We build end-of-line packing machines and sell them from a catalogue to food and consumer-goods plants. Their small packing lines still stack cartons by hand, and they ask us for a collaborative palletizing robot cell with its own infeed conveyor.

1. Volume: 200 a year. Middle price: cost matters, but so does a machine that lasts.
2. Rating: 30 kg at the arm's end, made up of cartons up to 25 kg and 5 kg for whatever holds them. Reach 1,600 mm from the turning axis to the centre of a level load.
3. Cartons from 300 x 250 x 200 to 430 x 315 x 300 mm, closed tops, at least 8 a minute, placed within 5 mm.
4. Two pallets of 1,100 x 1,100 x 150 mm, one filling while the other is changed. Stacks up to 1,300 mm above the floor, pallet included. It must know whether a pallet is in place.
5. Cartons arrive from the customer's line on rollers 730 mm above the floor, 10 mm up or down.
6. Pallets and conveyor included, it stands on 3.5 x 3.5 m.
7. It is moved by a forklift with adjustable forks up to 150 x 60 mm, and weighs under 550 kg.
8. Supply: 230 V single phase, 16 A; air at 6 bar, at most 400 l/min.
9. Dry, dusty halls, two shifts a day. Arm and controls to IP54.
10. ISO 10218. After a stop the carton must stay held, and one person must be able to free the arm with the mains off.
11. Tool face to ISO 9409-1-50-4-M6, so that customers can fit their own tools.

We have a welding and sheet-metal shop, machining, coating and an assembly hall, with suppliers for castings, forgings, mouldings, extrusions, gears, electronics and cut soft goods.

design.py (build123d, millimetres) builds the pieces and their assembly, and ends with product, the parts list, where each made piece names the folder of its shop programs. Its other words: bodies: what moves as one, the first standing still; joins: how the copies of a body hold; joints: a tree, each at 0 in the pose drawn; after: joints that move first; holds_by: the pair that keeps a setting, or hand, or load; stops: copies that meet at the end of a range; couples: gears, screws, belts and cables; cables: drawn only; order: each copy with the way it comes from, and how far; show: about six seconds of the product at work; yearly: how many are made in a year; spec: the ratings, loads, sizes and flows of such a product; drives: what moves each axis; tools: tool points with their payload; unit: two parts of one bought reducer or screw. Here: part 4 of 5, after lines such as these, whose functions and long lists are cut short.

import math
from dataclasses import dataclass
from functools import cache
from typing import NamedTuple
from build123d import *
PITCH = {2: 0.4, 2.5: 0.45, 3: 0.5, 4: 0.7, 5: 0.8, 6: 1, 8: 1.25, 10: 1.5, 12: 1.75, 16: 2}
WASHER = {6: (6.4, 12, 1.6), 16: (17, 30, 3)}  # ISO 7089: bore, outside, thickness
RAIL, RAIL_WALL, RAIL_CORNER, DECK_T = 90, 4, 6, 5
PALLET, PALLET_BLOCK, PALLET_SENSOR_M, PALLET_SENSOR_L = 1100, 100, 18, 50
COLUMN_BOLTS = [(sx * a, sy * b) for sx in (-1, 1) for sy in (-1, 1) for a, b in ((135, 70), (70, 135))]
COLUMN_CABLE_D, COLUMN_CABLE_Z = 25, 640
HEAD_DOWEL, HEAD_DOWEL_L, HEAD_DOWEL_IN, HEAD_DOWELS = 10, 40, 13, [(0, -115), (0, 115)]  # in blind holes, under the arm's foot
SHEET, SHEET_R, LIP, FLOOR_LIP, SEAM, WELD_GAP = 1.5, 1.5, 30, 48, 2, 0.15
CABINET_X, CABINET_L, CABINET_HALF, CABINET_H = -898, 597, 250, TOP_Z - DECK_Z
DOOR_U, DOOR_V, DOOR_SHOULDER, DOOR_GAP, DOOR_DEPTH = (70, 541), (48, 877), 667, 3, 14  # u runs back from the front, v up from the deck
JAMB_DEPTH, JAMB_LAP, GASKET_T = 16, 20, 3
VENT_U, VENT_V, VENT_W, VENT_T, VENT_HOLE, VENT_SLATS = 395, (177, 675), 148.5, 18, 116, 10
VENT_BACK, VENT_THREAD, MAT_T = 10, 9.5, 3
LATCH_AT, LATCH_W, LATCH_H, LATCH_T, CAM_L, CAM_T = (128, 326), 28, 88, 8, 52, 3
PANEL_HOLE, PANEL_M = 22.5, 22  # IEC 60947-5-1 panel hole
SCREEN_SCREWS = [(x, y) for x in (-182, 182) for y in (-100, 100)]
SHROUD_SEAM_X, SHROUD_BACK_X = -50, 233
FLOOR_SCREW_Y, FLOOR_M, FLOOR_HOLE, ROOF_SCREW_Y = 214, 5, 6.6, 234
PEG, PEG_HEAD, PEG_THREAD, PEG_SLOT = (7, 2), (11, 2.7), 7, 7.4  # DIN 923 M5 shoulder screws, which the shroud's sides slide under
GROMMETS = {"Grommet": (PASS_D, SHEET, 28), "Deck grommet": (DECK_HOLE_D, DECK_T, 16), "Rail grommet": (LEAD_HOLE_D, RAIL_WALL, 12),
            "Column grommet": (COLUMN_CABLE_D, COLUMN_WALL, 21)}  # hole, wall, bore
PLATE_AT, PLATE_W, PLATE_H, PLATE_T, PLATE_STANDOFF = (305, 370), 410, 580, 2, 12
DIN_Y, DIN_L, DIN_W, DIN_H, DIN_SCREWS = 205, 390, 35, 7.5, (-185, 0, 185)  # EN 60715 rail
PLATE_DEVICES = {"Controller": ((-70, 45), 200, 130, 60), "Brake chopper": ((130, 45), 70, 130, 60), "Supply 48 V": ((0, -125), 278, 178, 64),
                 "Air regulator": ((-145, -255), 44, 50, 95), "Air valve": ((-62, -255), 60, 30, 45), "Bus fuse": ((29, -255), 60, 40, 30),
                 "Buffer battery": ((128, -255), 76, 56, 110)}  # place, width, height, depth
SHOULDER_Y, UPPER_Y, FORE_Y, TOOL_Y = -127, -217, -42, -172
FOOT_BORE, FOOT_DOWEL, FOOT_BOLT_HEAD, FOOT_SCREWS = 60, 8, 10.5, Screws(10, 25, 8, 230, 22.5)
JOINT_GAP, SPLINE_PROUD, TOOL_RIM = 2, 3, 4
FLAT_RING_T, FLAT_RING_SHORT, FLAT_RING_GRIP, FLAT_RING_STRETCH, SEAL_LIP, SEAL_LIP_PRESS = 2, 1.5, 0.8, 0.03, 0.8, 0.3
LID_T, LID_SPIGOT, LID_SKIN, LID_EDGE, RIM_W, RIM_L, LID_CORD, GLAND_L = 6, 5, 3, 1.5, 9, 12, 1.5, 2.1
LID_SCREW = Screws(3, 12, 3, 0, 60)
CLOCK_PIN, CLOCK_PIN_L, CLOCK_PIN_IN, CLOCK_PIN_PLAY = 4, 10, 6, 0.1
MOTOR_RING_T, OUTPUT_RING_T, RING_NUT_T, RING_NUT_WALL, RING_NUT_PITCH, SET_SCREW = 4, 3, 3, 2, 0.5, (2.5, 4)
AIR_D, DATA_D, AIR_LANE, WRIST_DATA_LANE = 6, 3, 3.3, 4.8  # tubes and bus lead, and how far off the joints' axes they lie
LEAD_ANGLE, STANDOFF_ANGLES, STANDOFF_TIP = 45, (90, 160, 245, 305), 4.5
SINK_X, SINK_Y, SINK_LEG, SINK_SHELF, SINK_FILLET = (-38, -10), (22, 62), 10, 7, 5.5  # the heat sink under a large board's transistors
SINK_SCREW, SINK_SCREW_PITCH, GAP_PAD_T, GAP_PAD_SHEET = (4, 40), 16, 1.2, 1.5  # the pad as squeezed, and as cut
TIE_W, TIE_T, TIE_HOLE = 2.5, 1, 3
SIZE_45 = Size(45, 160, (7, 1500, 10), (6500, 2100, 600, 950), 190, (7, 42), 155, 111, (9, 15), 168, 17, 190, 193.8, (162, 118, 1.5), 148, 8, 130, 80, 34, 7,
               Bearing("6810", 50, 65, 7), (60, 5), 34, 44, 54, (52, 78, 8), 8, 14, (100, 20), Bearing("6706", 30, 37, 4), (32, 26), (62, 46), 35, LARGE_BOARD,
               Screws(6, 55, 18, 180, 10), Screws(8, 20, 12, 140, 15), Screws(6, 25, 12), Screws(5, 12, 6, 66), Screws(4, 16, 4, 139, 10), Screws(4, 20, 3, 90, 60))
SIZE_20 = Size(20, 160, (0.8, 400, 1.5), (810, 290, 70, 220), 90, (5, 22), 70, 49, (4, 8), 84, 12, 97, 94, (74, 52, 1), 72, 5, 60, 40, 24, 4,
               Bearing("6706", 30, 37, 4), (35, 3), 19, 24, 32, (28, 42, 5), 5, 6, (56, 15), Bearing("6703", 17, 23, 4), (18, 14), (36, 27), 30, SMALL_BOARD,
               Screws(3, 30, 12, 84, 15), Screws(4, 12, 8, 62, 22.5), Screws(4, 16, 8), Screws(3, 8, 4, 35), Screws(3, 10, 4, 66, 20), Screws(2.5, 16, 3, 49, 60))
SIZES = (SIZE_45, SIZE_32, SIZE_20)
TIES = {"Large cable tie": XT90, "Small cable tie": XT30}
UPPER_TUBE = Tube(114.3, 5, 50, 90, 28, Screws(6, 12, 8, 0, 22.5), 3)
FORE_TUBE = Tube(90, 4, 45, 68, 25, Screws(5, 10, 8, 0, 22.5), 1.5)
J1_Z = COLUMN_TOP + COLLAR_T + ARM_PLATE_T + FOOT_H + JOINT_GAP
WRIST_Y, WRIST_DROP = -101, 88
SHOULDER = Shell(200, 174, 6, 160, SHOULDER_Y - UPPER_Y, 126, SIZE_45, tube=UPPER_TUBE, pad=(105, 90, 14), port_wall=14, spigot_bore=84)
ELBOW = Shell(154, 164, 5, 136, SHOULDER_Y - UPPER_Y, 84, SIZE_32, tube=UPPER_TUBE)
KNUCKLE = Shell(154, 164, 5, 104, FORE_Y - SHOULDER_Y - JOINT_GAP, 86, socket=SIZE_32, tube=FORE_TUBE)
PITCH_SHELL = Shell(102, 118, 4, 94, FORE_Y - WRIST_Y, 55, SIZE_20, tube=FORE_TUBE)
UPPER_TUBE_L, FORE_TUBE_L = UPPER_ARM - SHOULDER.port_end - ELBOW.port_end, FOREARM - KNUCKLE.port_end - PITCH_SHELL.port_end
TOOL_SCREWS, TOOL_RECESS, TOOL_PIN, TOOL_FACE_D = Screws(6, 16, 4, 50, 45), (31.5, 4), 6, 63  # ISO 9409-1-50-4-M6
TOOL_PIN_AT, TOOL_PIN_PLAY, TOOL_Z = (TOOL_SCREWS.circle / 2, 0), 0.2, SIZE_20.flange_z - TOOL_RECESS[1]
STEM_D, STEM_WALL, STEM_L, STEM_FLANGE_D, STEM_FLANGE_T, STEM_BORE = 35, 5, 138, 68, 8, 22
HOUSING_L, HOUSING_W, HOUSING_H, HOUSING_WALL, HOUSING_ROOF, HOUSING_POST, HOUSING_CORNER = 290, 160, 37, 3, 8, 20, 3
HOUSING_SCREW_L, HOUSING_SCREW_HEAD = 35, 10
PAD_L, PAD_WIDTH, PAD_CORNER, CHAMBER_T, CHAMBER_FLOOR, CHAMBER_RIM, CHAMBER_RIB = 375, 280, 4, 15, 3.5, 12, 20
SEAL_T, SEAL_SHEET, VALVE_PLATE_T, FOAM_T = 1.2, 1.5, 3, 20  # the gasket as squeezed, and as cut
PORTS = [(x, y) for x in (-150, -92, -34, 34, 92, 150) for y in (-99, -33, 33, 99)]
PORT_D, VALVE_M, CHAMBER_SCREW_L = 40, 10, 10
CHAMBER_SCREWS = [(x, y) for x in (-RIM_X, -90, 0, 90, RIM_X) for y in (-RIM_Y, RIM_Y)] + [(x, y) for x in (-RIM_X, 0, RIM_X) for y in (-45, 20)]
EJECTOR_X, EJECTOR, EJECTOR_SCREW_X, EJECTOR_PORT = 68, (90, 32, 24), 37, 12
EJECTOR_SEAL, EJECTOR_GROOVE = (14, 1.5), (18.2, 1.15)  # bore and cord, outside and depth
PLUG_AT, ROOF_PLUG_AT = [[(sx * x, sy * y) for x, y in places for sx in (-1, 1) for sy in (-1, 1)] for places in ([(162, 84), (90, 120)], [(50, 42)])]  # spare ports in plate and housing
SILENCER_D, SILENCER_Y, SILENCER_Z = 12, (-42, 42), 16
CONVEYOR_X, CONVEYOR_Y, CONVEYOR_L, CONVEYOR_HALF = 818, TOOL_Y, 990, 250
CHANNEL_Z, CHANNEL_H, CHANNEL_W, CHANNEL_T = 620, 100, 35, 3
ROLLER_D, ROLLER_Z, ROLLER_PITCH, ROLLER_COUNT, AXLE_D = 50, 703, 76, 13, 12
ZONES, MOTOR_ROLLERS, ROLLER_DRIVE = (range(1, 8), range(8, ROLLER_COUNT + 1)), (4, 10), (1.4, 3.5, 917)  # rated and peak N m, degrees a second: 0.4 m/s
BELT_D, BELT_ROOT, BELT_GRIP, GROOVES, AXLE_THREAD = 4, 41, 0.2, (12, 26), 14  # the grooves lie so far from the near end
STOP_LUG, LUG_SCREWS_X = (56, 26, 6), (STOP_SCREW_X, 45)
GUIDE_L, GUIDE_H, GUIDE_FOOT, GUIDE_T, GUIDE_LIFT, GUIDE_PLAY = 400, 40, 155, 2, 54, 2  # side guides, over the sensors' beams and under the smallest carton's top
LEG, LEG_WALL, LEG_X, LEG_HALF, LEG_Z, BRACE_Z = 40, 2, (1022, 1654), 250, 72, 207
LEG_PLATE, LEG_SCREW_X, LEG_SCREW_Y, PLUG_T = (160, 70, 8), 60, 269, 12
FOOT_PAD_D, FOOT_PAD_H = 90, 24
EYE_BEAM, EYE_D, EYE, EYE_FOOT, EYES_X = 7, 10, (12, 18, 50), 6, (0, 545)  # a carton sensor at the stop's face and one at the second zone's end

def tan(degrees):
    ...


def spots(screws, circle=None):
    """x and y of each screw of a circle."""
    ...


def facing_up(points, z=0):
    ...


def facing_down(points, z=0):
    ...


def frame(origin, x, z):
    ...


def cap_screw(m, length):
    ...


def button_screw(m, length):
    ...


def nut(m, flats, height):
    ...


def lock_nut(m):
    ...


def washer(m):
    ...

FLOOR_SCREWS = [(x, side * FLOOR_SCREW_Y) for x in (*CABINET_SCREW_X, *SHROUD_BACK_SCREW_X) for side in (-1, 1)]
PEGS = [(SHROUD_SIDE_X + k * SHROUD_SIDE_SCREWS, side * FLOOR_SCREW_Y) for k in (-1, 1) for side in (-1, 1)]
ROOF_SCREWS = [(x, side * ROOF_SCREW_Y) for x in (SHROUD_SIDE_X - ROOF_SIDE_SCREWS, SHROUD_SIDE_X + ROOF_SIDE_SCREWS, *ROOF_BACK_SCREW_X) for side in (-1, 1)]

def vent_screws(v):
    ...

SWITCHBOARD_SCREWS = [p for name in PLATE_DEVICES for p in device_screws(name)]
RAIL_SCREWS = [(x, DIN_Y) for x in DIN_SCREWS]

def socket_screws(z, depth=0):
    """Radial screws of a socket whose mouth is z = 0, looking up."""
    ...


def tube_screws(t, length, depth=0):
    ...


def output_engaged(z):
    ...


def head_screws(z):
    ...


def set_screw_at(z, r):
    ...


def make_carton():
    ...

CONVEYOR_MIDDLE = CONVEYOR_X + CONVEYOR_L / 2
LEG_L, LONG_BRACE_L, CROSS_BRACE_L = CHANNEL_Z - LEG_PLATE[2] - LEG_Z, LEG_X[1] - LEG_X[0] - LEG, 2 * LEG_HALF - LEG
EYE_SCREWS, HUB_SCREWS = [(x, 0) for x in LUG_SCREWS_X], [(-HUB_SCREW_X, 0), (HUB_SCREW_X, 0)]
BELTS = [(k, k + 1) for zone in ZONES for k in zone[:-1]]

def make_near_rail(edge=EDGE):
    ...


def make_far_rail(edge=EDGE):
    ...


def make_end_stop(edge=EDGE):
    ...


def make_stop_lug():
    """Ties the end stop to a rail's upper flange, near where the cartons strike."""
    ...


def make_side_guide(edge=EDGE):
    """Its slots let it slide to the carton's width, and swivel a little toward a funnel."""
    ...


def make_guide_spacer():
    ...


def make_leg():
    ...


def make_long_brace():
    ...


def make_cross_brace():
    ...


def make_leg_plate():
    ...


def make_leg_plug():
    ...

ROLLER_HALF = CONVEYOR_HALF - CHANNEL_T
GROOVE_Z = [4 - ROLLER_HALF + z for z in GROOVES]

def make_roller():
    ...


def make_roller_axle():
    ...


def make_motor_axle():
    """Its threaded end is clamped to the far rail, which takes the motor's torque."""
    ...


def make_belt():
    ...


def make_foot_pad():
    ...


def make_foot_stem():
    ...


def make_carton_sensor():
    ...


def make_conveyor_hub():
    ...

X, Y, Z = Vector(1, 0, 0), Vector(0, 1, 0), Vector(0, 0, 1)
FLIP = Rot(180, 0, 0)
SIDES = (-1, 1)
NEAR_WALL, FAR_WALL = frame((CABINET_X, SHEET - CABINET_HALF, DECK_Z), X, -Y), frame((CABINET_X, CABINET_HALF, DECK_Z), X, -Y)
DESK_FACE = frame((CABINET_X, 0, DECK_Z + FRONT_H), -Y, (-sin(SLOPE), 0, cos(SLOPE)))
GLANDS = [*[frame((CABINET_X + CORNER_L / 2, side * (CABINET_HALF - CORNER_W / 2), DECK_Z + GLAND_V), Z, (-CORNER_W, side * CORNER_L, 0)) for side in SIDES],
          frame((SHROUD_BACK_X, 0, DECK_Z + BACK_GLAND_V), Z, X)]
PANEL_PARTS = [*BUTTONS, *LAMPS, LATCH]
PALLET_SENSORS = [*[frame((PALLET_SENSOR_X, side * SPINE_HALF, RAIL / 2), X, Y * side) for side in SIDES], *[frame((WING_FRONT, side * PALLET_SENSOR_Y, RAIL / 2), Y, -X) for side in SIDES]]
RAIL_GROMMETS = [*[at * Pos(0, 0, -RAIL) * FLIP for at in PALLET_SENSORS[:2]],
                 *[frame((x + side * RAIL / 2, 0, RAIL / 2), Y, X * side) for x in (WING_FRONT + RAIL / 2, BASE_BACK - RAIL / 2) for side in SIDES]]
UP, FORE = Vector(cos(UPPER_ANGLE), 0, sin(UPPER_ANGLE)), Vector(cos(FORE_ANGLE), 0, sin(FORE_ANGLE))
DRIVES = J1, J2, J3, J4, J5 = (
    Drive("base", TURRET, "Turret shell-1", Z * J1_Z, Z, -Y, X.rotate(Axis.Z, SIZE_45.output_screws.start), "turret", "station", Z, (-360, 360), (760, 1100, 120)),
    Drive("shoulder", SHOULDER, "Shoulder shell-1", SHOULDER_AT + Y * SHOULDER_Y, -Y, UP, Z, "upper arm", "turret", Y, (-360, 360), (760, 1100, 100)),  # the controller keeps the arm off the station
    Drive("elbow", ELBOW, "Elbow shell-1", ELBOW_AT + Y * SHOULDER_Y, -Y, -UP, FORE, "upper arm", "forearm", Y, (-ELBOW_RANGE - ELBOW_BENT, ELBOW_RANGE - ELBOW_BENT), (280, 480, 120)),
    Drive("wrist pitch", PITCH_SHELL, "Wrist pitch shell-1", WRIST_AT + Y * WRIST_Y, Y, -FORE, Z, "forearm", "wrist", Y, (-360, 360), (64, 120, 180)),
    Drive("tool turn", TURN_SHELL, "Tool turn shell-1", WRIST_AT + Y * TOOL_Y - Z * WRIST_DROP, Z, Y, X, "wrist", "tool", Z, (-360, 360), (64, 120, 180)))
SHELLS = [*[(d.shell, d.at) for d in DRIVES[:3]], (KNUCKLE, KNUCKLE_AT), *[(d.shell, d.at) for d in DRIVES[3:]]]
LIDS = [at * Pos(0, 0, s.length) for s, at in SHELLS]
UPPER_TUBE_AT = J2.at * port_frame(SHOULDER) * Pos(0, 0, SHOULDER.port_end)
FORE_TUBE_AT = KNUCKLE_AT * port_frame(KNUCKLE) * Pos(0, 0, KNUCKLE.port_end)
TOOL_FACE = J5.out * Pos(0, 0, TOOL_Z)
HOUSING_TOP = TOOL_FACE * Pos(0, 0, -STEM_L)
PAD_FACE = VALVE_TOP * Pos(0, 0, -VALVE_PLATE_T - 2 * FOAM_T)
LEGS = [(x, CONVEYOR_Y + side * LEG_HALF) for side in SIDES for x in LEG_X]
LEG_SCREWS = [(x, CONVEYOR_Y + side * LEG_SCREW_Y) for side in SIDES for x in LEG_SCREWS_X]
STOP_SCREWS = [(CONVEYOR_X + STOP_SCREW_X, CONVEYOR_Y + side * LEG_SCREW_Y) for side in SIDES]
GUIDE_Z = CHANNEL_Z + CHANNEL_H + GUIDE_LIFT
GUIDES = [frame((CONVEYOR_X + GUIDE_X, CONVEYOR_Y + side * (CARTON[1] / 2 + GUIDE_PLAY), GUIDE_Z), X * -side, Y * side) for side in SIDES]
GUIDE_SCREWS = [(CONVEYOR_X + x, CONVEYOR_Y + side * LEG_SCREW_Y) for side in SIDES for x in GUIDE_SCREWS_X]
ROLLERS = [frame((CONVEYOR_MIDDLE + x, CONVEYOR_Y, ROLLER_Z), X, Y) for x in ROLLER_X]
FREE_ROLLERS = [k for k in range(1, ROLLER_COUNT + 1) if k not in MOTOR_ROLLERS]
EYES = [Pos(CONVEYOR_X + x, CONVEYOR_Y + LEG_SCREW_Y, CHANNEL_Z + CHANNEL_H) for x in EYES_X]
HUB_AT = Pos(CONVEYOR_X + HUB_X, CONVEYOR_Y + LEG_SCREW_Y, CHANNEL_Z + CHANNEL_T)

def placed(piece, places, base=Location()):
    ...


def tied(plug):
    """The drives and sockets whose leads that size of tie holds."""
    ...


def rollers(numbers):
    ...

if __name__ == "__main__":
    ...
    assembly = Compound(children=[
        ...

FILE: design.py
        PAD_FACE * make_carton(),  # Carton-1

        frame((CONVEYOR_MIDDLE, CONVEYOR_Y - ROLLER_HALF, CHANNEL_Z), X, -Y) * make_near_rail(),  # Near conveyor rail-1
        frame((CONVEYOR_MIDDLE, CONVEYOR_Y + CONVEYOR_HALF, CHANNEL_Z), X, -Y) * make_far_rail(),  # Far conveyor rail-1
        *placed(make_roller(), rollers(FREE_ROLLERS)),  # Roller
        *placed(make_roller_axle(), rollers(FREE_ROLLERS)),  # Roller axle
        *placed(make_roller(), rollers(MOTOR_ROLLERS)),  # Motor roller
        *placed(make_motor_axle(), rollers(MOTOR_ROLLERS)),  # Motor roller axle
        *placed(Pos(0, 0, CONVEYOR_HALF) * nut(AXLE_D, 18, 6), rollers(MOTOR_ROLLERS)),  # Axle nut
        *placed(make_belt(), [ROLLERS[k - 1] * Pos(ROLLER_PITCH / 2, 0, GROOVE_Z[k % 2]) for k, _ in BELTS]),  # Round belt
        frame((CONVEYOR_X - CHANNEL_T, CONVEYOR_Y, CHANNEL_Z - CHANNEL_T), -Y, -X) * make_end_stop(),  # End stop-1
        *placed(make_stop_lug(), [Pos(CONVEYOR_X, y, CHANNEL_Z + CHANNEL_H - CHANNEL_T - STOP_LUG[2]) for _, y in STOP_SCREWS]),  # Stop lug
        *placed(button_screw(6, 10), facing_up(EYE_SCREWS), Pos(CONVEYOR_X, CONVEYOR_Y - LEG_SCREW_Y, CHANNEL_Z + CHANNEL_H)),  # Stop lug screw
        *placed(cap_screw(6, 16), facing_down(STOP_SCREWS, CHANNEL_Z - CHANNEL_T)),  # End stop screw
        *placed(make_leg(), [frame((x, y, LEG_Z + LEG_L / 2), Z, X) for x, y in LEGS]),  # Conveyor leg
        *placed(make_long_brace(), [Pos(sum(LEG_X) / 2, CONVEYOR_Y + side * LEG_HALF, BRACE_Z) for side in SIDES]),  # Long brace
        *placed(make_cross_brace(), [frame((x, CONVEYOR_Y, BRACE_Z), Y, Z) for x in LEG_X]),  # Cross brace
        *placed(make_leg_plate(), [frame((x, y, LEG_Z + LEG_L), X if y > CONVEYOR_Y else -X, Z) for x, y in LEGS]),  # Leg plate
        *placed(washer(6), facing_down(LEG_SCREWS, LEG_Z + LEG_L)),  # Leg washer
        *placed(cap_screw(6, 20), facing_down(LEG_SCREWS, LEG_Z + LEG_L - WASHER[6][2])),  # Leg screw
        *placed(lock_nut(6), facing_up(LEG_SCREWS + STOP_SCREWS, CHANNEL_Z + CHANNEL_T)),  # Rail nut
        *placed(make_leg_plug(), facing_up(LEGS, LEG_Z - PLUG_T)),  # Leg plug
        *placed(make_foot_pad(), facing_up(LEGS)),  # Levelling foot
        *placed(make_foot_stem(), facing_up(LEGS)),  # Levelling stem
        *placed(nut(12, 18, 6), facing_down(LEGS, LEG_Z - PLUG_T)),  # Lock nut
        *placed(make_carton_sensor(), EYES),  # Carton sensor
        *placed(cap_screw(6, 20), [eye * at for eye in EYES for at in facing_up(EYE_SCREWS, EYE_FOOT)]),  # Carton sensor screw
        HUB_AT * make_conveyor_hub(),  # Zone controller-1
        *placed(cap_screw(6, 20), facing_down(HUB_SCREWS, -CHANNEL_T), HUB_AT),  # Zone controller screw
        *placed(lock_nut(6), facing_down(EYE_SCREWS, -CHANNEL_T), EYES[1]),  # Rail nut
        *placed(lock_nut(6), facing_up(HUB_SCREWS, EYE_FOOT), HUB_AT),  # Rail nut
        *placed(make_guide_spacer(), facing_up(GUIDE_SCREWS, CHANNEL_Z + CHANNEL_H)),  # Guide spacer
        *placed(make_side_guide(), GUIDES),  # Side guide
        *placed(washer(6), facing_up(GUIDE_SCREWS, GUIDE_Z + GUIDE_T)),  # Guide washer
        *placed(cap_screw(6, 70), facing_up(GUIDE_SCREWS, GUIDE_Z + GUIDE_T + WASHER[6][2])),  # Guide screw
        *placed(lock_nut(6), facing_down(GUIDE_SCREWS, CHANNEL_Z + CHANNEL_H - CHANNEL_T)),  # Rail nut
    ])


# ================================================================ pieces
BLACK, CREAM, SILVER, GREY, YELLOW = "#232323 paint", "#f5f3e7 paint", "#cfd0d2 paint", "#a9aaab paint", "#dcd264 paint"
S235, DC01, A356, AL6061, AL7075 = "mild steel S235", "steel DC01", "aluminium A356", "aluminium 6061-T6", "aluminium 7075-T6"


def made(material, finish, *names):
    return {name: {"folder": name.lower().replace(" ", "_"), "material": material, "finish": finish} for name in names}


def bought(what, grams, finish, material="steel", threads=(), **more):
    return {"bought": what, "grams": grams, "finish": finish, "material": material, **({"threads": list(threads)} if threads else {}), **more}


def standard(norm, m, length, finish="blackened steel"):
    return {"bought": f"{norm} M{m:g}x{length:g}", "finish": finish}


def thread(male, d, z0, z1, at=(0, 0), pitch=None):
    return {"male": male, "d": d, "pitch": pitch or PITCH[d], "from": [*at, z0], "to": [*at, z1]}


def panel_thread(length, pitch=1):
    return [thread(True, PANEL_M, 0, -length, pitch=pitch)]


def joint_seal(z, what):
    return {"bought": f"{what} {z.socket_d * (1 - FLAT_RING_STRETCH):.0f} x {FLAT_RING_T} with a face lip, stretched onto {z.socket_d}", "finish": "#bfc0c2 rubber", "material": "rubber NBR"}


def drive_pieces(z):
    n, (torque, watts, hold), (reducer_g, stator_g, rotor_g, brake_g) = z.number, z.ratings, z.grams
    reducer = f"hollow strain wave reducer size {n}, {z.ratio}:1, with crossed roller bearing"
    stator = f"frameless motor stator {z.stator_d} x {z.stack}, 48 V, {watts} W, {torque} N m, with thermistor"
    brake = f"spring-applied brake 24 V, {hold} N m"
    shaft_bearing, tube = [f"ball bearing {b.name}-2RS {b.bore} x {b.d} x {b.width}" for b in (z.bearing, z.tube_bearing)]
    kinds = {
        "Lip seal": {"bought": f"rotary lip seal {z.bearing.bore} x {z.seal[0]} x {z.seal[1]}", "finish": "black rubber", "material": "rubber NBR"},
        "Stator": bought(stator, round(stator_g * 0.82), "dark grey steel"),
        "Winding": bought(stator, round(stator_g * 0.09), "copper", "copper"),
        "Rotor": bought(f"frameless motor rotor {z.gap_d - 1} x {z.stack}, 16 magnets", rotor_g, "nickel"),
        **{f"Shaft bearing {r} ring": {"bought": shaft_bearing + ", clearance C3", "finish": "steel", "material": "bearing steel 100Cr6"} for r in ("inner", "outer")},
        **{f"Tube bearing {r} ring": {"bought": tube, "finish": "steel", "material": "bearing steel 100Cr6"} for r in ("inner", "outer")},
        "Shim ring": {"bought": f"shim ring for a {z.bearing.d} bore", "finish": "blackened steel", "material": "steel"},
        "Brake": bought(brake, round(brake_g * 0.85), "zinc steel", threads=[thread(False, 2, z.brake_end, z.brake_end - 5, at) for at in head_screws(z)]),
        "Brake disc": bought(brake, round(brake_g * 0.15), "blackened steel"),
        "Flexspline": bought(reducer, round(reducer_g * 0.48), "steel"),
        "Circular spline": bought(reducer, round(reducer_g * 0.45), "blackened steel",
                                  threads=[thread(False, z.output_screws.m, -SPLINE_PROUD, output_engaged(z) + 3 - SPLINE_PROUD, at) for at in spots(z.output_screws)]),
        "Wave generator": bought(reducer, round(reducer_g * 0.07), "steel"),
        **{name: {"bought": f"ORING {bore}x{z.face_seals[2]}"} for name, bore in zip(("Reducer seal", "Output seal"), z.face_seals)},
        "Motor encoder ring": {"bought": f"magnetic encoder ring {z.encoder_d[0]}, motor side", "finish": "dark grey steel", "material": "steel",
                               "threads": [{"male": False, "d": SET_SCREW[0], "pitch": PITCH[SET_SCREW[0]], **{end: set_screw_at(z, d / 2).position for end, d in (("from", z.encoder_d[0]), ("to", z.tail_d))}}]},
        "Output encoder ring": {"bought": f"magnetic absolute encoder ring {z.encoder_d[1]}, output side", "finish": "dark grey steel", "material": "steel"},
        "Encoder nut": {"bought": f"slotted ring nut M{z.tube_bearing.bore} x {RING_NUT_PITCH}", "finish": "blackened steel", "material": "steel",
                        "threads": [thread(False, z.tube_bearing.bore, z.nut_z, z.tube_end, pitch=RING_NUT_PITCH)]},
        "Encoder head": bought(f"dual encoder read head 19 bit, 5 V supply, 3.3 V SPI, for rings {z.encoder_d[0]} and {z.encoder_d[1]}", 6, "green plastic", "PBT-GF30"),
        "Flat ring": joint_seal(z, "flat sealing ring"),
        "Socket screw": standard("ISO10642", *z.radial_screws[:2]),
        **{kind + " screw": standard("ISO4762", *s[:2]) for kind, s in
           (("Brake plate", z.plate_screws), ("Brake", z.brake_screws), ("Wave generator", z.wave_screws), ("Reducer", z.ring_screws), ("Output", z.output_screws))}}
    tube_thread = {"threads": [thread(True, z.tube_bearing.bore, z.tube_end, z.nut_z - 1, pitch=RING_NUT_PITCH)]}
    return {**{f"{kind} {n}": piece for kind, piece in kinds.items()}, **{name: piece | tube_thread for name, piece in made(AL6061, "aluminium", f"Wire tube {n}").items()},
            **made(AL6061, "aluminium", f"Motor casing {n}", f"Brake plate {n}"), **made(AL7075, "aluminium", f"Output flange {n}"),
            **made("steel C45", "steel", f"Motor shaft {n}"), **made("alloy steel 42CrMo4", "steel", f"Wave adapter {n}")}


HINGE, LATCH_UNIT, SCREEN = "cabinet hinge 78 x 54, 120 degrees", "quarter-turn cabinet lock with friction detent", "15 inch touch screen 24 V 18 W"
VENT, ISOLATOR_UNIT, LEVELLER = "filter grille 148.5, IP54", "isolator operator, red on yellow", "levelling foot 90, M12, with knock-outs for anchors"
ROLLER = f"conveyor roller {ROLLER_D} x {2 * ROLLER_HALF} with two belt grooves, ball bearings and sprung axle"
MOTOR_ROLLER = f"motor roller {ROLLER_D} x {2 * ROLLER_HALF} with two belt grooves, 24 V 35 W, {ROLLER_DRIVE[0]} N m"
PIECES = {
    **made(S235, BLACK, "Front rail", "Long rail", "Middle rail", "Short rail", "Bearer", "Fork pocket", "Wing beam", "Cross beam", "Wing plate", "Deck", "Anchor tab",
           "Column pad", "Column foot", "Column tube", "Gusset", "Column head", "Collar plate", "Arm plate"),
    **made(DC01, CREAM, "Shroud side", "Shroud back", "Shroud roof", "Door side", "Plain side", "Desk", "Cabinet back", "Door jamb", "Door"),
    **made("foam", "black foam", "Door gasket"), **made("foam", "#48484a foam", "Foam suction pad"), **made("rubber NBR", "black rubber", "Chamber gasket"),
    **made("galvanised steel DX51D", "zinc steel", "Mounting plate"),
    **made(A356, SILVER, "Turret shell", "Shoulder shell", "Elbow shell", "Elbow knuckle", "Wrist pitch shell", "Tool turn shell"),
    **made(AL6061, SILVER, "Arm foot", "Shoulder lid", "Elbow lid", "Wrist lid"),
    **made(AL6061, "#161616 paint", "Upper arm tube", "Forearm tube", "Tube collar"),
    **made(AL7075, "aluminium", "Tool flange"), **made(AL6061, "aluminium", "Gripper housing", "Chamber plate", "Valve plate", "Heat sink"),
    **made(S235, "nickel", "Stem tube", "Stem flange"), **made("FR4", "green", *[z.board.name for z in SIZES]),
    **made(S235, GREY, "Near conveyor rail", "Far conveyor rail", "Conveyor leg", "Long brace", "Cross brace", "Leg plate", "Leg plug", "Side guide", "Guide spacer"), **made(S235, YELLOW, "End stop", "Stop lug"),
    **{name: piece for z in SIZES for name, piece in drive_pieces(z).items()},
    **{name: standard("ISO4762", *size) for name, size in {
        "Column bolt": (16, 40), "Arm plate bolt": (12, 35), "Fan screw": (4, 50), "Encoder head screw": (2, 8), "Board screw": (3, 8), "Stem screw": TOOL_SCREWS[:2],
        "Housing screw": (6, HOUSING_SCREW_L), "Ejector screw": (4, 10), "End stop screw": (6, 16), "Leg screw": (6, 20), "Carton sensor screw": (6, 20), "Zone controller screw": (6, 20), "Guide screw": (6, 70)}.items()},
    **{name: standard("ISO7380", *size, "zinc steel") for name, size in {
        "Roof screw": (5, 10), "Cam screw": (5, 8), "Vent screw": (4, 10), "Screen screw": (4, 6), "Switchboard screw": (4, 8), "Mounting plate screw": (6, 10),
        "Floor screw": (FLOOR_M, 8), "Earth screw": (FLOOR_M, 6), "Stop lug screw": (6, 10)}.items()},
    "Foot bolt": standard("ISO4762", *FOOT_SCREWS[:2], "zinc steel"), "Lid screw": standard("ISO10642", *LID_SCREW[:2], "zinc steel"), "Hinge screw": standard("ISO10642", 5, 16),
    "Chamber screw": standard("ISO10642", 4, CHAMBER_SCREW_L), "Heat sink screw": standard("ISO10642", *SINK_SCREW), "Encoder set screw": standard("ISO4026", *SET_SCREW),
    "Shoulder screw": bought(f"DIN 923 shoulder screw M{FLOOR_M} x {PEG[1]}", 4, "zinc steel", threads=[thread(True, FLOOR_M, 0, -PEG_THREAD)]),
    "Head dowel": {"bought": f"ISO2338 {HEAD_DOWEL}x{HEAD_DOWEL_L}"}, "Clocking pin": {"bought": f"ISO2338 {CLOCK_PIN}x{CLOCK_PIN_L}"}, "Axle nut": {"bought": "ISO4035 M12x1"},
    "Head diamond pin": {"bought": f"diamond locating pin {HEAD_DOWEL} x {HEAD_DOWEL_L}", "finish": "steel", "material": "steel"},
    "Thermal pad": {"bought": f"thermal gap pad {SINK_X[1] - SINK_X[0]} x {SINK_Y[1] - SINK_Y[0]} x {GAP_PAD_SHEET}, 5 W/mK, insulating, self-adhesive on one side", "finish": "#8fa3b8 rubber", "material": "silicone"},
    **{name: {"bought": f"cable tie {TIE_W} x 100", "finish": "white plastic", "material": "PA6", "flexible": True} for name in TIES}, "Tool flange seal": joint_seal(SIZE_20, "narrow sealing ring"),
    "Upper tube screw": standard("ISO10642", *UPPER_TUBE.screws[:2]), "Forearm tube screw": standard("ISO10642", *FORE_TUBE.screws[:2]),
    "Foot dowel": {"bought": f"ISO2338 {FOOT_DOWEL}x24"}, "Tool pin": {"bought": f"ISO2338 {TOOL_PIN}x16"}, "Clinch nut": {"bought": "CLINCH M5"},
    "Plate standoff": {"bought": f"STANDOFF M6x{PLATE_STANDOFF}"}, "Lock nut": {"bought": "ISO4035 M12"}, "Earth stud": {"bought": "STUD M6x12"}, "Earth nut": {"bought": "ISO4032 M6"},
    "Air fitting nut": {"bought": "ISO4035 M12x1"}, "Switchboard nut": {"bought": "CLINCH M4"}, "Rail nut": {"bought": "ISO7040 M6"},
    "Column washer": {"bought": "ISO7089 M16"}, "Leg washer": {"bought": "ISO7089 M6"}, "Guide washer": {"bought": "ISO7089 M6"}, "Ejector seal": {"bought": "ORING {}x{}".format(*EJECTOR_SEAL)},
    "Foot diamond pin": {"bought": f"diamond locating pin {FOOT_DOWEL} x 24", "finish": "steel", "material": "steel"},
    **{f"{name} lid seal": {"bought": f"ORING {s.rim_d}x{LID_CORD}"} for name, s in (("Shoulder", SHOULDER), ("Elbow", ELBOW), ("Wrist", PITCH_SHELL))},
    **{f"{name} standoff": bought(f"hex standoff M3 x {z.standoff}, male-female", 5, "brass", "brass", [thread(True, 3, 0, -STANDOFF_TIP), thread(False, 3, z.standoff, z.standoff - 8)])
       for name, z in (("Long", SIZE_45), ("Short", SIZE_20))},
    "Pallet sensor": bought("photoelectric sensor M18, 24 V", 40, "black plastic", "PBT-GF30", [thread(True, PALLET_SENSOR_M, 0, -40, pitch=1)]),
    "Carton sensor": bought("photoelectric sensor 24 V", 40, "black plastic", "PBT-GF30"),
    **{name: {"bought": f"cable grommet {hole} x {wall}", "finish": "black rubber", "material": "rubber EPDM"} for name, (hole, wall, _) in GROMMETS.items()},
    "Stem bush": {"bought": f"cable bush {STEM_BORE}", "finish": "black plastic", "material": "PA6"},
    "Stem seal": {"bought": f"sealing insert {STEM_BORE} with three holes", "finish": "black rubber", "material": "rubber EPDM"},
    **{f"Hinge {name} leaf": bought(HINGE, 90, "#343434 paint", "zinc") for name in ("frame", "door")},
    "Vent grille": bought(VENT, 160, "#e6e6e2 plastic", "ABS", [thread(False, 4, 0, VENT_THREAD, (x - VENT_U, y)) for x, y in vent_screws(0)]),
    "Filter mat": bought(VENT, 10, "#56565a felt", "felt"), "Fan": bought("fan 120 x 38, 24 V 6 W, with a 2 mm guard", 250, "black plastic", "PBT-GF30"),
    "Latch body": bought(LATCH_UNIT, 90, "#e8e8e4 paint", "zinc", panel_thread(JAMB_DEPTH - 1)),
    "Latch spindle": bought(LATCH_UNIT, 20, "chrome", "zinc", [thread(False, 5, -JAMB_DEPTH - SHEET - CAM_T + 0.3, 11 - JAMB_DEPTH - SHEET - CAM_T)]),
    "Latch cam": bought(f"lock cam {CAM_L}", 25, "zinc steel"),
    "Touch screen": bought(SCREEN, 3000, "#7c7c7e paint", "aluminium", [thread(False, 4, 0, 6, at) for at in SCREEN_SCREWS]), "Screen glass": bought(SCREEN, 350, "#050505 plastic", "glass"),
    "Emergency stop button": bought("emergency stop button 22 mm, two channels", 60, "#c8202c plastic", "PA6", panel_thread(14)),
    "Mode selector": bought("selector switch 22 mm, 24 V", 45, "black plastic", "PA6", panel_thread(14)),
    "Push button": bought("push button 22 mm, 24 V", 35, "stainless steel", "stainless steel", panel_thread(14)),
    "Red lamp": bought("dome lamp, red LED 24 V 1 W", 70, "#d42a22 plastic", "PC", panel_thread(14)),
    "Green lamp": bought("dome lamp, green LED 24 V 1 W", 70, "#55d23c plastic", "PC", panel_thread(14)),
    "Cable gland": bought("cable gland M22 x 1.5", 25, "#77787a plastic", "PA6", panel_thread(10, 1.5)),
    "Gland nut": bought("gland nut M22 x 1.5", 4, "#77787a plastic", "PA6", [thread(False, PANEL_M, 0, 6, pitch=1.5)]),
    "Panel nut": bought("panel nut M22 x 1", 8, "nickel", "brass", [thread(False, PANEL_M, 0, 5, pitch=1)]),
    "Isolator plate": bought(ISOLATOR_UNIT, 50, "#f2e030 plastic", "PA6", panel_thread(12)), "Isolator handle": bought(ISOLATOR_UNIT, 25, "#b8241a plastic", "PA6"),
    "Isolator switch": bought("isolator switch 2 poles, 230 V 25 A, with earth terminal", 160, "grey plastic", "PA6-GF30 V0", [thread(False, PANEL_M, 0, -13, pitch=1)]),
    "Air fitting": bought("push-in bulkhead fitting 8 mm", 25, "nickel", "brass", [thread(True, 12, 0, -12, pitch=1)]),
    "DIN rail": bought(f"DIN rail 35 x 7.5 x {DIN_L}", 130, "zinc steel"),
    **{name: bought(what, grams, finish, material) for name, (what, grams, finish, material) in {
        "Breaker": ("circuit breaker 2 poles, 230 V C16", 240, "white plastic", "PA6"), "Supply 24 V": ("power supply 230 V to 24 V, 240 W", 700, "aluminium", "PA6"),
        "Safety relay": ("safety relay 24 V, two channels, delayed outputs", 200, "yellow plastic", "PA6"), "Contactor": ("DC contactor 48 V 80 A, coil 24 V", 450, "dark grey plastic", "PA6"),
        "IO module": ("IO module 24 V, 16 inputs, 16 outputs", 220, "grey plastic", "PA6"), "Terminal block": ("terminal block with earth terminals and fuse terminals", 150, "#7a9a4a plastic", "PA6"),
        "Controller": ("robot controller 24 V 40 W with CAN", 1500, "dark grey paint", "aluminium"), "Brake chopper": ("precharge and brake chopper 48 V with resistor", 900, "aluminium", "aluminium"),
        "Supply 48 V": ("power supply 230 V to 48 V, 3000 W", 4000, "aluminium", "aluminium"), "Air regulator": ("air filter regulator, 6 bar", 350, "light grey paint", "aluminium"),
        "Air valve": ("3/2 solenoid valve 24 V, normally open", 200, "blue paint", "aluminium"), "Bus fuse": ("fuse holder with fuse 40 A 58 V", 90, "black plastic", "PA6"),
        "Buffer battery": ("24 V buffer module with charger and 1.2 Ah lead battery", 1600, "dark grey paint", "aluminium")}.items()},
    "Ejector": bought("vacuum ejector 24 V with release valve, CAN node and sensor input, 170 l/min of air", 130, "black plastic", "PA6-GF30"),
    "Vacuum switch": bought("vacuum switch 24 V", 20, "black plastic", "PBT-GF30", [thread(True, 10, 0, -6, pitch=1)]),
    "Drop sensor": bought("photoelectric sensor M12, 24 V", 20, "nickel", "brass", [thread(True, 12, 0, -CHAMBER_T, pitch=1)]),
    "Port plug": bought("screw plug M10 x 1 with seal", 12, "blackened steel", threads=[thread(True, 10, 0, -6, pitch=1)]),
    "Silencer": bought("exhaust silencer M12 x 1", 8, "black plastic", "PA6", [thread(True, SILENCER_D, 0, -HOUSING_WALL, pitch=1)]),
    "Check valve": bought("self-closing vacuum valve M10 x 1", 4, "aluminium", "aluminium", [thread(True, VALVE_M, 0, -VALVE_PLATE_T, pitch=1)]),
    "Carton": bought("carton 430 x 315 x 300", 450, "#e4bb84 paint", "card", prop=True),
    "Roller": bought(ROLLER, 950, "zinc steel"), "Roller axle": bought(ROLLER, 470, "zinc steel"), "Motor roller": bought(MOTOR_ROLLER, 1800, "zinc steel"),
    "Motor roller axle": bought(MOTOR_ROLLER, 470, "zinc steel", threads=[thread(True, AXLE_D, ROLLER_HALF, ROLLER_HALF + AXLE_THREAD, pitch=1)]),
    "Round belt": {"bought": f"endless round belt {BELT_D}, for rollers {ROLLER_PITCH} apart", "finish": "#a9aaab rubber", "material": "TPU"},
    "Zone controller": bought("zone controller 24 V for two motor rollers and two sensors", 120, "dark grey plastic", "PBT-GF30"),
    "Levelling foot": bought(LEVELLER, 110, "black plastic", "PA6-GF30"), "Levelling stem": bought(LEVELLER, 75, "zinc steel", threads=[thread(True, 12, FOOT_PAD_H + 8, LEG_Z + 30)]),
}


# ================================================================ bodies, joins and the order of assembly
def some(name, count, first=1):
    return [f"{name}-{k}" for k in range(first, first + count)]


def parts(d):
    """The copies of one drive, by kind."""
    z, k, among = d.size, DRIVES.index(d), [e for e in DRIVES if e.size is d.size].index(d)
    counts = {"Winding": 2, "Shaft bearing inner ring": 2, "Shaft bearing outer ring": 2, "Brake plate screw": z.plate_screws.count, "Brake screw": z.brake_screws.count,
              "Wave generator screw": z.wave_screws.count, "Reducer screw": z.ring_screws.count, "Output screw": z.output_screws.count, "Socket screw": z.radial_screws.count}
    kinds = [name.rpartition(" ")[0] for name in drive_pieces(z)]
    found = {kind: some(f"{kind} {z.number}", counts.get(kind, 1), among * counts.get(kind, 1) + 1) for kind in kinds}
    if d is J5:
        found.update({"Output flange": ["Tool flange-1"], "Socket screw": [], "Flat ring": ["Tool flange seal-1"]})
    cooled = z is SIZE_45
    return {**found, "Shell": [d.shell_copy], "Head screw": some("Encoder head screw", 2, 2 * k + 1), "Set screw": [f"Encoder set screw-{k + 1}"], "Pin": some("Clocking pin", d is not J5, k + 1),
            "Standoff": some("Short standoff", 4, 4 * among + 1) if z is SIZE_20 else some("Long standoff", 4, 4 * k + 1),
            "Heat sink": some("Heat sink", cooled, k + 1), "Heat sink screw": some("Heat sink screw", 2 * cooled, 2 * k + 1), "Thermal pad": some("Thermal pad", cooled, k + 1),
            "Board": some(z.board.name, 1, among + 1), "Board screw": some("Board screw", 4, 4 * k + 1),
            "Tie": [f"{name}-{n}" for name, plug in TIES.items() for n, (e, _) in enumerate(tied(plug), 1) if e is d], **lid_parts([s for s, _ in SHELLS].index(d.shell))}


def lid_parts(k):
    name, copy = ("Shoulder", "Elbow", "Wrist")[k // 2], k % 2 + 1
    return {"Lid": [f"{name} lid-{copy}"], "Lid seal": [f"{name} lid seal-{copy}"], "Lid screw": some("Lid screw", 3, 3 * k + 1)}


ROTOR_KINDS = ("Motor shaft", "Rotor", "Shaft bearing inner ring", "Brake disc", "Wave adapter", "Wave generator", "Wave generator screw", "Tube bearing outer ring", "Motor encoder ring", "Set screw")
OUTPUT_KINDS = ("Circular spline", "Output seal", "Output flange", "Pin", "Output screw", "Wire tube", "Tube bearing inner ring", "Output encoder ring", "Encoder nut", "Flat ring", "Socket screw")
GRIPPER = {"Tool pin": 1, "Stem flange": 2, "Stem bush": 1, "Stem seal": 1, "Stem tube": 1, "Stem screw": 8, "Gripper housing": 1, "Housing screw": 4, "Silencer": 2, "Chamber plate": 1, "Ejector": 2,
           "Ejector seal": 2, "Ejector screw": 4, "Vacuum switch": 1, "Drop sensor": 1, "Port plug": len(PLUG_AT + ROOF_PLUG_AT), "Chamber gasket": 1, "Valve plate": 1, "Check valve": len(PORTS), "Chamber screw": len(CHAMBER_SCREWS), "Foam suction pad": 2, "Carton": 1}
ROLLER_COPIES = dict(zip([*FREE_ROLLERS, *MOTOR_ROLLERS], some("Roller", len(FREE_ROLLERS)) + some("Motor roller", len(MOTOR_ROLLERS))))
BODIES = {
    "station": [], "turret": [], "upper arm": ["Upper arm tube-1", "Tube collar-1", *some("Upper tube screw", 16)],
    "forearm": ["Elbow knuckle-1", "Forearm tube-1", *some("Forearm tube screw", 16), *sum(lid_parts(3).values(), [])], "wrist": [],
    "tool": [copy for name, count in GRIPPER.items() for copy in some(name, count)], **{d.rotor: [] for d in DRIVES},
    "door": ["Door-1", *some("Hinge door leaf", 2), *some("Hinge screw", 4, 5), *some("Vent grille", 2), *some("Filter mat", 2), "Fan-1", *some("Fan screw", 4), *some("Vent screw", 4),
             "Latch body-1", f"Panel nut-{len(PANEL_PARTS)}", "Earth stud-2", "Earth nut-2", *some("Clinch nut", 4, 13)],
    "latch": ["Latch spindle-1", "Latch cam-1", "Cam screw-1"], **{f"roller {k}": [copy] for k, copy in sorted(ROLLER_COPIES.items())}}
for drive in DRIVES:
    for kind, names in parts(drive).items():
        BODIES[drive.rotor if kind in ROTOR_KINDS else drive.output if kind in OUTPUT_KINDS else drive.housing] += names


def joined(how, first, *others):
    return [[first, other, how] for other in others]


def drive_joins(d):
    p = {kind: names[0] for kind, names in parts(d).items() if names}
    inner, outer = parts(d)["Shaft bearing inner ring"], parts(d)["Shaft bearing outer ring"]
    return [*joined("press", p["Motor casing"], p["Lip seal"], outer[0]), *joined("glue", p["Motor casing"], p["Stator"]),
            *joined("press", p["Motor shaft"], *inner, p["Wave adapter"], p["Tube bearing outer ring"]), *joined("glue", p["Motor shaft"], p["Rotor"]),
            *joined("glue", p["Wire tube"], p["Output flange"]), *joined("press", p["Output flange"], *parts(d)["Pin"]), *joined("tie", p["Board"], *parts(d)["Tie"]),
            *[[sink, pad, "glue"] for sink, pad in zip(parts(d)["Heat sink"], parts(d)["Thermal pad"])]]


DIN_COPIES = ["Breaker-1", "Supply 24 V-1", "Safety relay-1", "Contactor-1", "Contactor-2", "IO module-1", "Terminal block-1"]
SWITCHBOARD_NUTS = some("Switchboard nut", len(RAIL_SCREWS + SWITCHBOARD_SCREWS))
ROOF_NUT_WALLS = [f"Shroud side-{1 + (y > 0)}" if x < SHROUD_SEAM_X else "Shroud back-1" for x, y in ROOF_SCREWS]
JOINS = [  # the welds are MAG fillets, on the cabinet TIG; the stem's are TIG, through its wall onto the flanges' spigots
    *joined("weld", "Front rail-1", *some("Long rail", 2), *some("Anchor tab", 2)),
    *joined("weld", "Fork pocket-1", *some("Long rail", 2), *some("Middle rail", 2), *some("Bearer", 2)),
    *joined("weld", "Fork pocket-2", *some("Middle rail", 2), *some("Bearer", 2), *some("Short rail", 4)),
    *joined("weld", "Wing beam-1", *some("Short rail", 4), *some("Wing plate", 2)), *joined("weld", "Cross beam-1", *some("Wing plate", 2)),
    *[[f"Wing plate-{k}", f"Anchor tab-{k + 2}", "weld"] for k in (1, 2)],
    *joined("weld", "Deck-1", "Front rail-1", *some("Long rail", 2), *some("Middle rail", 2), *some("Fork pocket", 2), *some("Bearer", 2), "Wing beam-1", "Cross beam-1", "Column pad-1"),
    *joined("weld", "Column tube-1", "Column foot-1", "Column head-1", *some("Gusset", 4)), *joined("weld", "Column foot-1", *some("Gusset", 4)),
    *joined("weld", "Desk-1", "Door side-1", "Plain side-1", "Cabinet back-1"), *joined("weld", "Cabinet back-1", "Door side-1", "Plain side-1"), *joined("weld", "Door side-1", "Door jamb-1"),
    *joined("glue", "Door jamb-1", "Door gasket-1"), *joined("press", "Plain side-1", *some("Plate standoff", 4)),
    *[[wall, nut_copy, "press"] for wall, nut_copy in zip(ROOF_NUT_WALLS, some("Clinch nut", len(ROOF_SCREWS)))],
    ["Cabinet back-1", "Earth stud-1", "press"], *joined("press", "Door-1", "Earth stud-2", *some("Clinch nut", 4, 13)), *joined("press", "Door side-1", *some("Clinch nut", 4, 9)),
    *joined("snap", "DIN rail-1", *DIN_COPIES), *joined("press", "Mounting plate-1", *SWITCHBOARD_NUTS),
    *joined("press", "Arm plate-1", "Foot dowel-1", "Foot diamond pin-1"), *joined("press", "Tool flange-1", "Tool pin-1"), *joined("press", "Column head-1", "Head dowel-1", "Head diamond pin-1"),
    *[join for d in DRIVES for join in drive_joins(d)],
    *joined("glue", "Upper arm tube-1", "Shoulder shell-1", "Elbow shell-1", "Tube collar-1"), *joined("glue", "Forearm tube-1", "Elbow knuckle-1", "Wrist pitch shell-1"),
    *joined("weld", "Stem tube-1", *some("Stem flange", 2)), ["Stem flange-1", "Stem bush-1", "press"], ["Stem flange-2", "Stem seal-1", "press"],
    *joined("glue", "Foam suction pad-1", "Valve plate-1", "Foam suction pad-2"), *joined("weld", "End stop-1", *some("Stop lug", 2)),
    *[join for k in range(4) for join in joined("weld", f"Conveyor leg-{k + 1}", f"Leg plate-{k + 1}", f"Leg plug-{k + 1}", f"Long brace-{k // 2 + 1}", f"Cross brace-{k % 2 + 1}")]]


def put(copies, way=None, travel=60):
    step = {"put": [copies] if isinstance(copies, str) else list(copies)}
    return step if way is None else {**step, "from": list(way), "travel": travel}


def along(copies, *moves):
    return {"put": copies, "path": [list(move) for move in moves]}


def from_below(copies, way):
    """In through the cabinet's open bottom."""
    return along(copies, way * 100, Z * -CABINET_H)


def group(name, steps, way=None, travel=60):
    return [{"group": name, "steps": steps}, put("@" + name, way, travel)]


def normal(at):
    return at.z_axis.direction


def each_outward(copies, places, travel=40):
    return [put(copy, normal(at), travel) for copy, at in zip(copies, places)]


def lid_steps(k):
    p, way = lid_parts(k), normal(LIDS[k])
    return [*group(p["Lid"][0] + " with seal", [put(p["Lid"]), put(p["Lid seal"], -way, 20)], way, 30), put(p["Lid screw"], way, 30)]

def drive_steps(d):
    """A joint is built on the bench, from its motor outward.
    While the shaft is pressed in, a tubular anvil backs the front bearing's inner ring through the seal's empty bore; the lip seal follows, greased, over a fitting sleeve."""
    p, back, front = parts(d), d.inward, -d.inward
    bearings = list(zip(p["Shaft bearing inner ring"], p["Shaft bearing outer ring"]))
    motor = [put(p["Motor casing"]), put(bearings[0], back, 90), put(p["Stator"] + p["Winding"], back, 80),
             *group(d.name + " shaft", [put(p["Motor shaft"]), put(p["Rotor"], back, 100), put(bearings[1], back, 60)], back, 130),
             *group(d.name + " brake plate", [put(p["Brake plate"]), put(p["Shim ring"], front, 20)], back, 60), put(p["Brake plate screw"], back, 30),
             put(p["Lip seal"], front, 50), put(p["Wave adapter"], front, 50), put(p["Brake"] + p["Brake disc"], back, 40), put(p["Brake screw"], back, 40),
             put(p["Tube bearing inner ring"] + p["Tube bearing outer ring"], back, 20), put(p["Motor encoder ring"], back, 20), put(p["Set screw"], d.port, 20)]
    gear = [put(p["Flexspline"] + p["Circular spline"] + p["Wave generator"]), put(p["Reducer seal"], back, 20)]
    steps = [put(p["Shell"]), *group(d.name + " motor", motor, front, 170), *group(d.name + " gear", gear, front, 70),
             put(p["Wave generator screw"], front, 30), put(p["Reducer screw"], front, 70), put(p["Output seal"], front, 20),
             *group(d.name + " output", [put(p["Output flange"]), put(p["Wire tube"], back, 30)], front, 180), put(p["Output screw"], front, 30), put(p["Pin"], front, 20),
             put(p["Output encoder ring"], back, 110), put(p["Encoder nut"], back, 110), put(p["Encoder head"], back, 120), put(p["Head screw"], back, 120),
             put(p["Heat sink"], back, 140), put(p["Heat sink screw"], back, 140), put(p["Thermal pad"], back, 100), put(p["Standoff"], back, 140),
             *group(d.name + " board", [put(p["Board"]), {"put": p["Tie"], "in_place": "tied"}], back, 100), put(p["Board screw"], back, 100)]
    return [step for step in steps if step.get("put") != []]


def coupling_steps(d):
    p, z = parts(d), d.size
    return [*each_outward(p["Socket screw"], [d.out * at for at in socket_screws(z)]), {"put": p["Flat ring"], "in_place": "opened"}]  # the ring is endless, and is stretched over its seat


def tube_steps(name, t, length, at, end):
    places = [at * place for place in tube_screws(t, length)]
    return each_outward(some(name, t.screws.count, end * t.screws.count + 1), places[end * t.screws.count:])


def wall_steps(wall, way):
    return group(wall + " with nuts", [put(wall), put([f"Clinch nut-{k + 1}" for k, w in enumerate(ROOF_NUT_WALLS) if w == wall], -Z, 10)], way, 450)


def panel_steps(copies, places, nuts):
    """Each goes in from outside, and takes its nut from inside."""
    return [step for copy, at, nut_copy in zip(copies, places, nuts) for step in (put(copy, normal(at), 60), from_below([nut_copy], -normal(at)))]


def stem_steps(first, face):
    return [along([copy], normal(face) * 25, ((face * Pos(at)).position - face.position) * 3) for copy, at in zip(some("Stem screw", TOOL_SCREWS.count, first), spots(TOOL_SCREWS))]


DESK_UP = normal(DESK_FACE)
ORDER = [  # screws in metal that have no lock nut are set with medium thread lock, the pallet sensors and the gripper's fittings with thread sealant
    put("Fork pocket-1"), put(some("Long rail", 2), -X), put("Front rail-1", -X), put(some("Middle rail", 2) + some("Bearer", 2), X), put("Fork pocket-2", X), put(some("Short rail", 4), X),
    put("Wing beam-1", X), put("Wing plate-1", -Y), put("Wing plate-2", Y), put("Cross beam-1", X), put("Deck-1", Z), put("Column pad-1", Z),
    put(some("Anchor tab", 2), -X), put("Anchor tab-3", -Y), put("Anchor tab-4", Y), *each_outward(some("Pallet sensor", 4), PALLET_SENSORS, 70),
    *[along([copy], normal(at) * 15, Z * -RAIL) for copy, at in zip(some("Rail grommet", len(RAIL_GROMMETS)), RAIL_GROMMETS)], put(some("Deck grommet", 3), Z, 20), put("Earth screw-1", Z, 20),
    *group("column", [put("Column foot-1"), put("Column tube-1", Z), *[put(f"Gusset-{k + 1}", X.rotate(Axis.Z, 90 * k)) for k in range(4)], put("Column head-1", Z),
                      put("Column grommet-1", -X, 20)], Z),
    *[along([copy], Z * 50, Vector(at)) for name in ("Column washer", "Column bolt") for copy, at in zip(some(name, 8), COLUMN_BOLTS)],
    *wall_steps("Shroud back-1", X), put(some("Floor screw", 4, 5), Z, 20), put(some("Shoulder screw", len(PEGS)), Z, 20), put("Cable gland-3", X), along(["Gland nut-3"], X * -30, Z * CABINET_H),
    put("Shroud roof-1", Z), put(some("Roof screw", 4, 5), Z, 20), *wall_steps("Shroud side-1", -Y), *wall_steps("Shroud side-2", Y), put(some("Roof screw", 4), Z, 20),
    *group("cabinet", [
        put("Door side-1"), put(some("Clinch nut", 4, 9), Y, 10), put("Door jamb-1", Y), put("Cabinet back-1", Y), put("Plain side-1", Y), put("Desk-1", Z - X),
        put(some("Plate standoff", 4), Y, 20), put("Door gasket-1", -Y, 30), put("Earth stud-1", X, 20), from_below(["Earth nut-1"], -X), put(some("Grommet", 2), X, 20),
        put(["Touch screen-1", "Screen glass-1"], DESK_UP, 70), put(some("Screen screw", 4), -DESK_UP, 20),
        *panel_steps(["Emergency stop button-1", "Mode selector-1", *some("Push button", 3), "Red lamp-1", "Green lamp-1"], PANEL_PARTS, some("Panel nut", len(PANEL_PARTS))),
        *panel_steps(some("Cable gland", 2), GLANDS, some("Gland nut", 2)),
        put(["Isolator plate-1", "Isolator handle-1"], -X, 30), from_below(["Isolator switch-1"], X), put(some("Air fitting", 2), -Y, 40), from_below(some("Air fitting nut", 2), Y)], -X, 100),
    *[along([copy], Z * 20, Y * -y, Z * 200, Y * -400) for copy, (_, y) in zip(some("Floor screw", 4), FLOOR_SCREWS)],
    *group("switchboard", [put("Mounting plate-1"), put(SWITCHBOARD_NUTS, Y, 10), put("DIN rail-1", -Y, 20), put([name + "-1" for name in PLATE_DEVICES], -Y, 20),
                           put(some("Switchboard screw", len(SWITCHBOARD_NUTS)), -Y, 20), put(DIN_COPIES, -Y, 20)], -Y, 520),
    put(some("Mounting plate screw", 4), -Y, 520),
    {"group": "door", "steps": [
        put("Door-1"), put(some("Clinch nut", 4, 13), Y, 10), put("Earth stud-2", -Y, 20), put("Earth nut-2", Y, 20),
        put(some("Hinge door leaf", 2) + some("Hinge frame leaf", 2), -Y, 20), put(some("Hinge screw", 4, 5), -Y, 20),
        put(some("Vent grille", 2) + some("Filter mat", 2), -Y, 20), put(some("Vent screw", 4), Y, 20), put("Fan-1", Y, 20), put(some("Fan screw", 4), Y, 60),
        put(["Latch body-1", "Latch spindle-1"], -Y, 40), put(f"Panel nut-{len(PANEL_PARTS)}", Y, 30), put("Latch cam-1", Y, 20), put("Cam screw-1", Y, 20)]},
    {**along(["@door"], X * 20, Y * -80), "turn": {"at": (NEAR_WALL * Pos(DOOR_U[0] + JAMB_LAP, 0, -JAMB_DEPTH)).position, "axis": Z, "angle": -2.2}},  # its cam hooks behind the jamb
    put(some("Hinge screw", 4), -Y, 20),
    put(["Head dowel-1", "Head diamond pin-1"], Z, 30), put("Collar plate-1", Z), *group("arm plate", [put("Arm plate-1"), put(["Foot dowel-1", "Foot diamond pin-1"], Z, 30)], Z), put(some("Arm plate bolt", 8), Z, 50),
    put("Arm foot-1", Z), put(some("Foot bolt", 8), Z, 50),
    *group("base joint", drive_steps(J1), Z), *coupling_steps(J1),
    *group("shoulder joint", drive_steps(J2), -Y), *coupling_steps(J2),
    put("Upper arm tube-1", UP, 70), *tube_steps("Upper tube screw", UPPER_TUBE, UPPER_TUBE_L, UPPER_TUBE_AT, 0), put("Tube collar-1", UP, 30),
    *group("elbow joint", drive_steps(J3), UP, 70), *tube_steps("Upper tube screw", UPPER_TUBE, UPPER_TUBE_L, UPPER_TUBE_AT, 1),
    put("Elbow knuckle-1", Y), *coupling_steps(J3),
    put("Forearm tube-1", FORE, 70), *tube_steps("Forearm tube screw", FORE_TUBE, FORE_TUBE_L, FORE_TUBE_AT, 0),
    *group("wrist pitch joint", drive_steps(J4), FORE, 70), *tube_steps("Forearm tube screw", FORE_TUBE, FORE_TUBE_L, FORE_TUBE_AT, 1),
    *group("tool turn joint", [*drive_steps(J5), *coupling_steps(J5)], -Y), *coupling_steps(J4),
    put("Tool pin-1", -Z, 30),
    *group("gripper", [
        put("Chamber plate-1"), put("Chamber gasket-1", -Z, 20), put("Valve plate-1", -Z, 30),
        put(some("Chamber screw", len(CHAMBER_SCREWS)), -Z, 20), put("Foam suction pad-1", -Z, 20), put("Foam suction pad-2", -Z, 20), put(some("Check valve", len(PORTS)), -Z),
        put(some("Ejector seal", 2), Z, 20), put([*some("Ejector", 2), "Vacuum switch-1", "Drop sensor-1", *some("Port plug", len(PLUG_AT))], Z, 30), put(some("Ejector screw", 4), Z, 40),
        put("Gripper housing-1", Z), put(some("Housing screw", 4), Z), put(some("Silencer", 2), X, 40), put(some("Port plug", len(ROOF_PLUG_AT), len(PLUG_AT) + 1), Z, 30),
        *group("stem", [put("Stem tube-1"), put("Stem flange-1", Z, 20), put("Stem flange-2", -Z, 20), put("Stem bush-1", Z, 20), put("Stem seal-1", -Z, 20)], Z, 20),
        *stem_steps(5, HOUSING_TOP)], -Z, 30),
    *stem_steps(1, TOOL_FACE * FLIP),
    *[step for k in range(len(LIDS)) for step in lid_steps(k)],  # when all leads and tubes are plugged in
    *group("conveyor", [
        put("Cross brace-1"), put("Conveyor leg-1", -Y), put("Conveyor leg-3", Y), put(some("Long brace", 2), X), put(["Conveyor leg-2", "Conveyor leg-4"], X), put("Cross brace-2", X),
        put(some("Leg plate", 4), Z), put(some("Leg plug", 4), -Z),
        *[step for k in range(1, 5) for step in group(f"foot {k}", [put([f"Levelling foot-{k}", f"Levelling stem-{k}"]), put(f"Lock nut-{k}", Z, 60)], -Z, 60)],
        put("Near conveyor rail-1", Z), put([*ROLLER_COPIES.values(), *some("Roller axle", len(FREE_ROLLERS)), *some("Motor roller axle", len(MOTOR_ROLLERS))], Y, 30),
        {"put": some("Round belt", len(BELTS)), "in_place": "threaded"}, put("Far conveyor rail-1", Y, 30), put(some("Axle nut", len(MOTOR_ROLLERS)), Y, 20),
        put(some("Leg washer", len(LEG_SCREWS)), -Z, 10), put(some("Leg screw", len(LEG_SCREWS)), -Z, 30),
        *group("end stop", [put("End stop-1"), put(some("Stop lug", 2), X, 20)], -X), put(some("Stop lug screw", 2), Z, 20), put(some("End stop screw", 2), -Z, 20),
        put(some("Rail nut", len(LEG_SCREWS + STOP_SCREWS)), Z, 20),
        put(some("Carton sensor", 2), Z, 20), put(some("Carton sensor screw", 4), Z, 30), put(some("Rail nut", 2, len(LEG_SCREWS + STOP_SCREWS) + 1), -Z, 20),
        put("Zone controller-1", Y, 40), put(some("Zone controller screw", 2), -Z, 30), put(some("Rail nut", 2, len(LEG_SCREWS + STOP_SCREWS) + 3), Z, 20),
        put(some("Guide spacer", 4), Z, 20), put(some("Side guide", 2), Z, 30), put(some("Guide washer", 4), Z, 20), put(some("Guide screw", 4), Z, 80),
        put(some("Rail nut", 4, len(LEG_SCREWS + STOP_SCREWS) + 5), -Z, 20)], X, 200),
    put("Carton-1", X, 600),
]


# ================================================================ cables
# Mains    230 V 16 A, wired to the building: gland, isolator, C16 breaker, both supplies. Earth goes to the terminal block, and on to studs on cabinet and door
#          and to a screw in the deck, which carries column and arm. The supplies' leads hold their own earth.
# 48 V     3000 W supply, 62 A: 40 A fuse, two contactors in series, precharge and brake chopper, then a red and a black core from drive board to drive board,
#          6 mm2 as far as the elbow's board and, behind a 15 A fuse on that board, 1.5 mm2 to the wrist.
#          Each board's bridge drives its motor by three leads: 39, 14 or 5 A rms at rated torque and 56, 25 or 9 at the peak, with the gear at 70 %. Thermistors at bridge and winding turn the current down.
# Safe     48 V, 1.8 A, from the same supply by a 2 A fuse terminal and two contacts of the safety relay in series, on two cores of the bus lead.
#          It is the only supply of each board's 24 V converter, and so of its brake (18, 18 or 7 W, by a switch whose state the processor reads back) and its gate drivers.
# 24 V     240 W supply, 10 A, by fuse terminals: safety relay, IO module, fan and the conveyor's zone controller; through the buffer battery the controller, the screen
#          and, with CAN in the six-core bus lead, each board's logic and the ejectors. The controller keeps count of each joint's turns.
#          A diode on each board keeps its own 24 V out of the bus lead.
# 5, 3.3 V on each drive board: 5 V, by a seven-core lead, for the head that reads both encoder rings, and 3.3 V for the processor.
# Stop     the stop button's two channels go to the safety relay, which tells the controller to brake and then drops both contactors and the safe rail:
#          the gates lose their supply and the brakes close, whatever a processor or a turning motor does.
#          The contacts of a guard or scanner, and the signals of the feeding line, come in by the second gland to the terminal block.
# Release  while the last desk button is held, it feeds the safe rail from the buffer battery by a diode terminal, and the controller lifts the brake of one joint, whose shorted winding damps it:
#          one person frees the arm with the drives and the mains off.
# Inputs   selector, two buttons and four pallet sensors at the IO module; both carton sensors at the zone controller; vacuum switch and drop sensor at the ejectors.
# Outputs  both lamps and the air valve at the IO module, both motor rollers at the zone controller. The valve is open without power, so that a stop keeps the carton held.
# Air      6 bar, 340 l/min: fitting, regulator, valve, then one 6 mm tube through all five joints to each ejector, which works on the 3.5 bar that are left; the second fitting serves a blow gun.
#          A swivel union under each lid takes the tubes' twist, and parts them for service; they are drawn unbroken
# The leads are fine-stranded, PTFE-insulated and greased. They are tied to each board beside their plugs, with a bow of slack before the wire tube.
BEND_DIAMETERS, SLACK, TIE_RUN, SIGNAL_D = 3.1, 8, 4, 2
RED, DARK, BLUE, EARTH, LEAD = "red rubber", "black rubber", "blue plastic", "#8fbf30 rubber", "grey rubber"
SENSOR_D, TRUNK_D, BUNDLE = 4, 7, [(-2.4, -3), (2.4, -3), (0, 2.4)]  # two sensor leads and the conveyor's, side by side
AIR_LOOPS = {"base": (185, 78, None), "shoulder": (172, 80, 105), "elbow": (162, 65, 112), "wrist pitch": (116.5, 37.5, 76), "tool turn": (128, 37.5, None)}  # top, where it comes down, way out


def on(body, at, *points):
    return [(body, (at * Pos(point)).position) for point in points]


def cable(d, finish, *runs):
    """A cable along straight runs, with a bend at each corner."""
    corners = [corner for run in runs for corner in run]
    legs = [b[1] - a[1] for a, b in zip(corners, corners[1:])]
    wanted = [0, *[BEND_DIAMETERS * d * tan(before.get_angle(after) / 2) for before, after in zip(legs, legs[1:])], 0]
    through = [[corners[0][0], corners[0][1], legs[0].normalized()]]
    for k, ((body, p), before, after) in enumerate(zip(corners[1:], legs, legs[1:])):
        reach = wanted[k + 1] * min(1, *[0.98 * legs[j].length / (wanted[j] + wanted[j + 1] + 1e-9) for j in (k, k + 1)])
        for way, side in ((before.normalized(), -1), (after.normalized(), 1)):
            if (p + way * side * reach - through[-1][1]).length > 0.5:
                through.append([body, p + way * side * reach, way])
    return {"d": d, "finish": finish, "through": [*through, [corners[-1][0], corners[-1][1], legs[-1].normalized()]]}


def lane(d, strand):
    """Where a strand lies in a joint's wire tube."""
    kind, side = strand
    large = d.size is not SIZE_20
    return {"air": (0, AIR_LANE * side), "power": (-6.6, 2.5 * side) if large else (-4.9, 1.25 * side), "data": (0, -8.3) if large else (WRIST_DATA_LANE, 0)}[kind]


def output_corner(d, strand):
    """Where a strand turns, beyond a joint's output flange."""
    z = {J1: COLUMN_CABLE_Z - J1_Z + lane(d, strand)[1], J2: AIR_LOOPS["base"][1] + SHOULDER_Y, J3: -KNUCKLE.port_z, J4: AIR_LOOPS["tool turn"][1] + TOOL_Y - WRIST_Y,
         J5: TOOL_Z - STEM_L - HOUSING_H + EJECTOR[2] / 2}[d]
    return on(d.output, d.at, (*lane(d, strand), z))
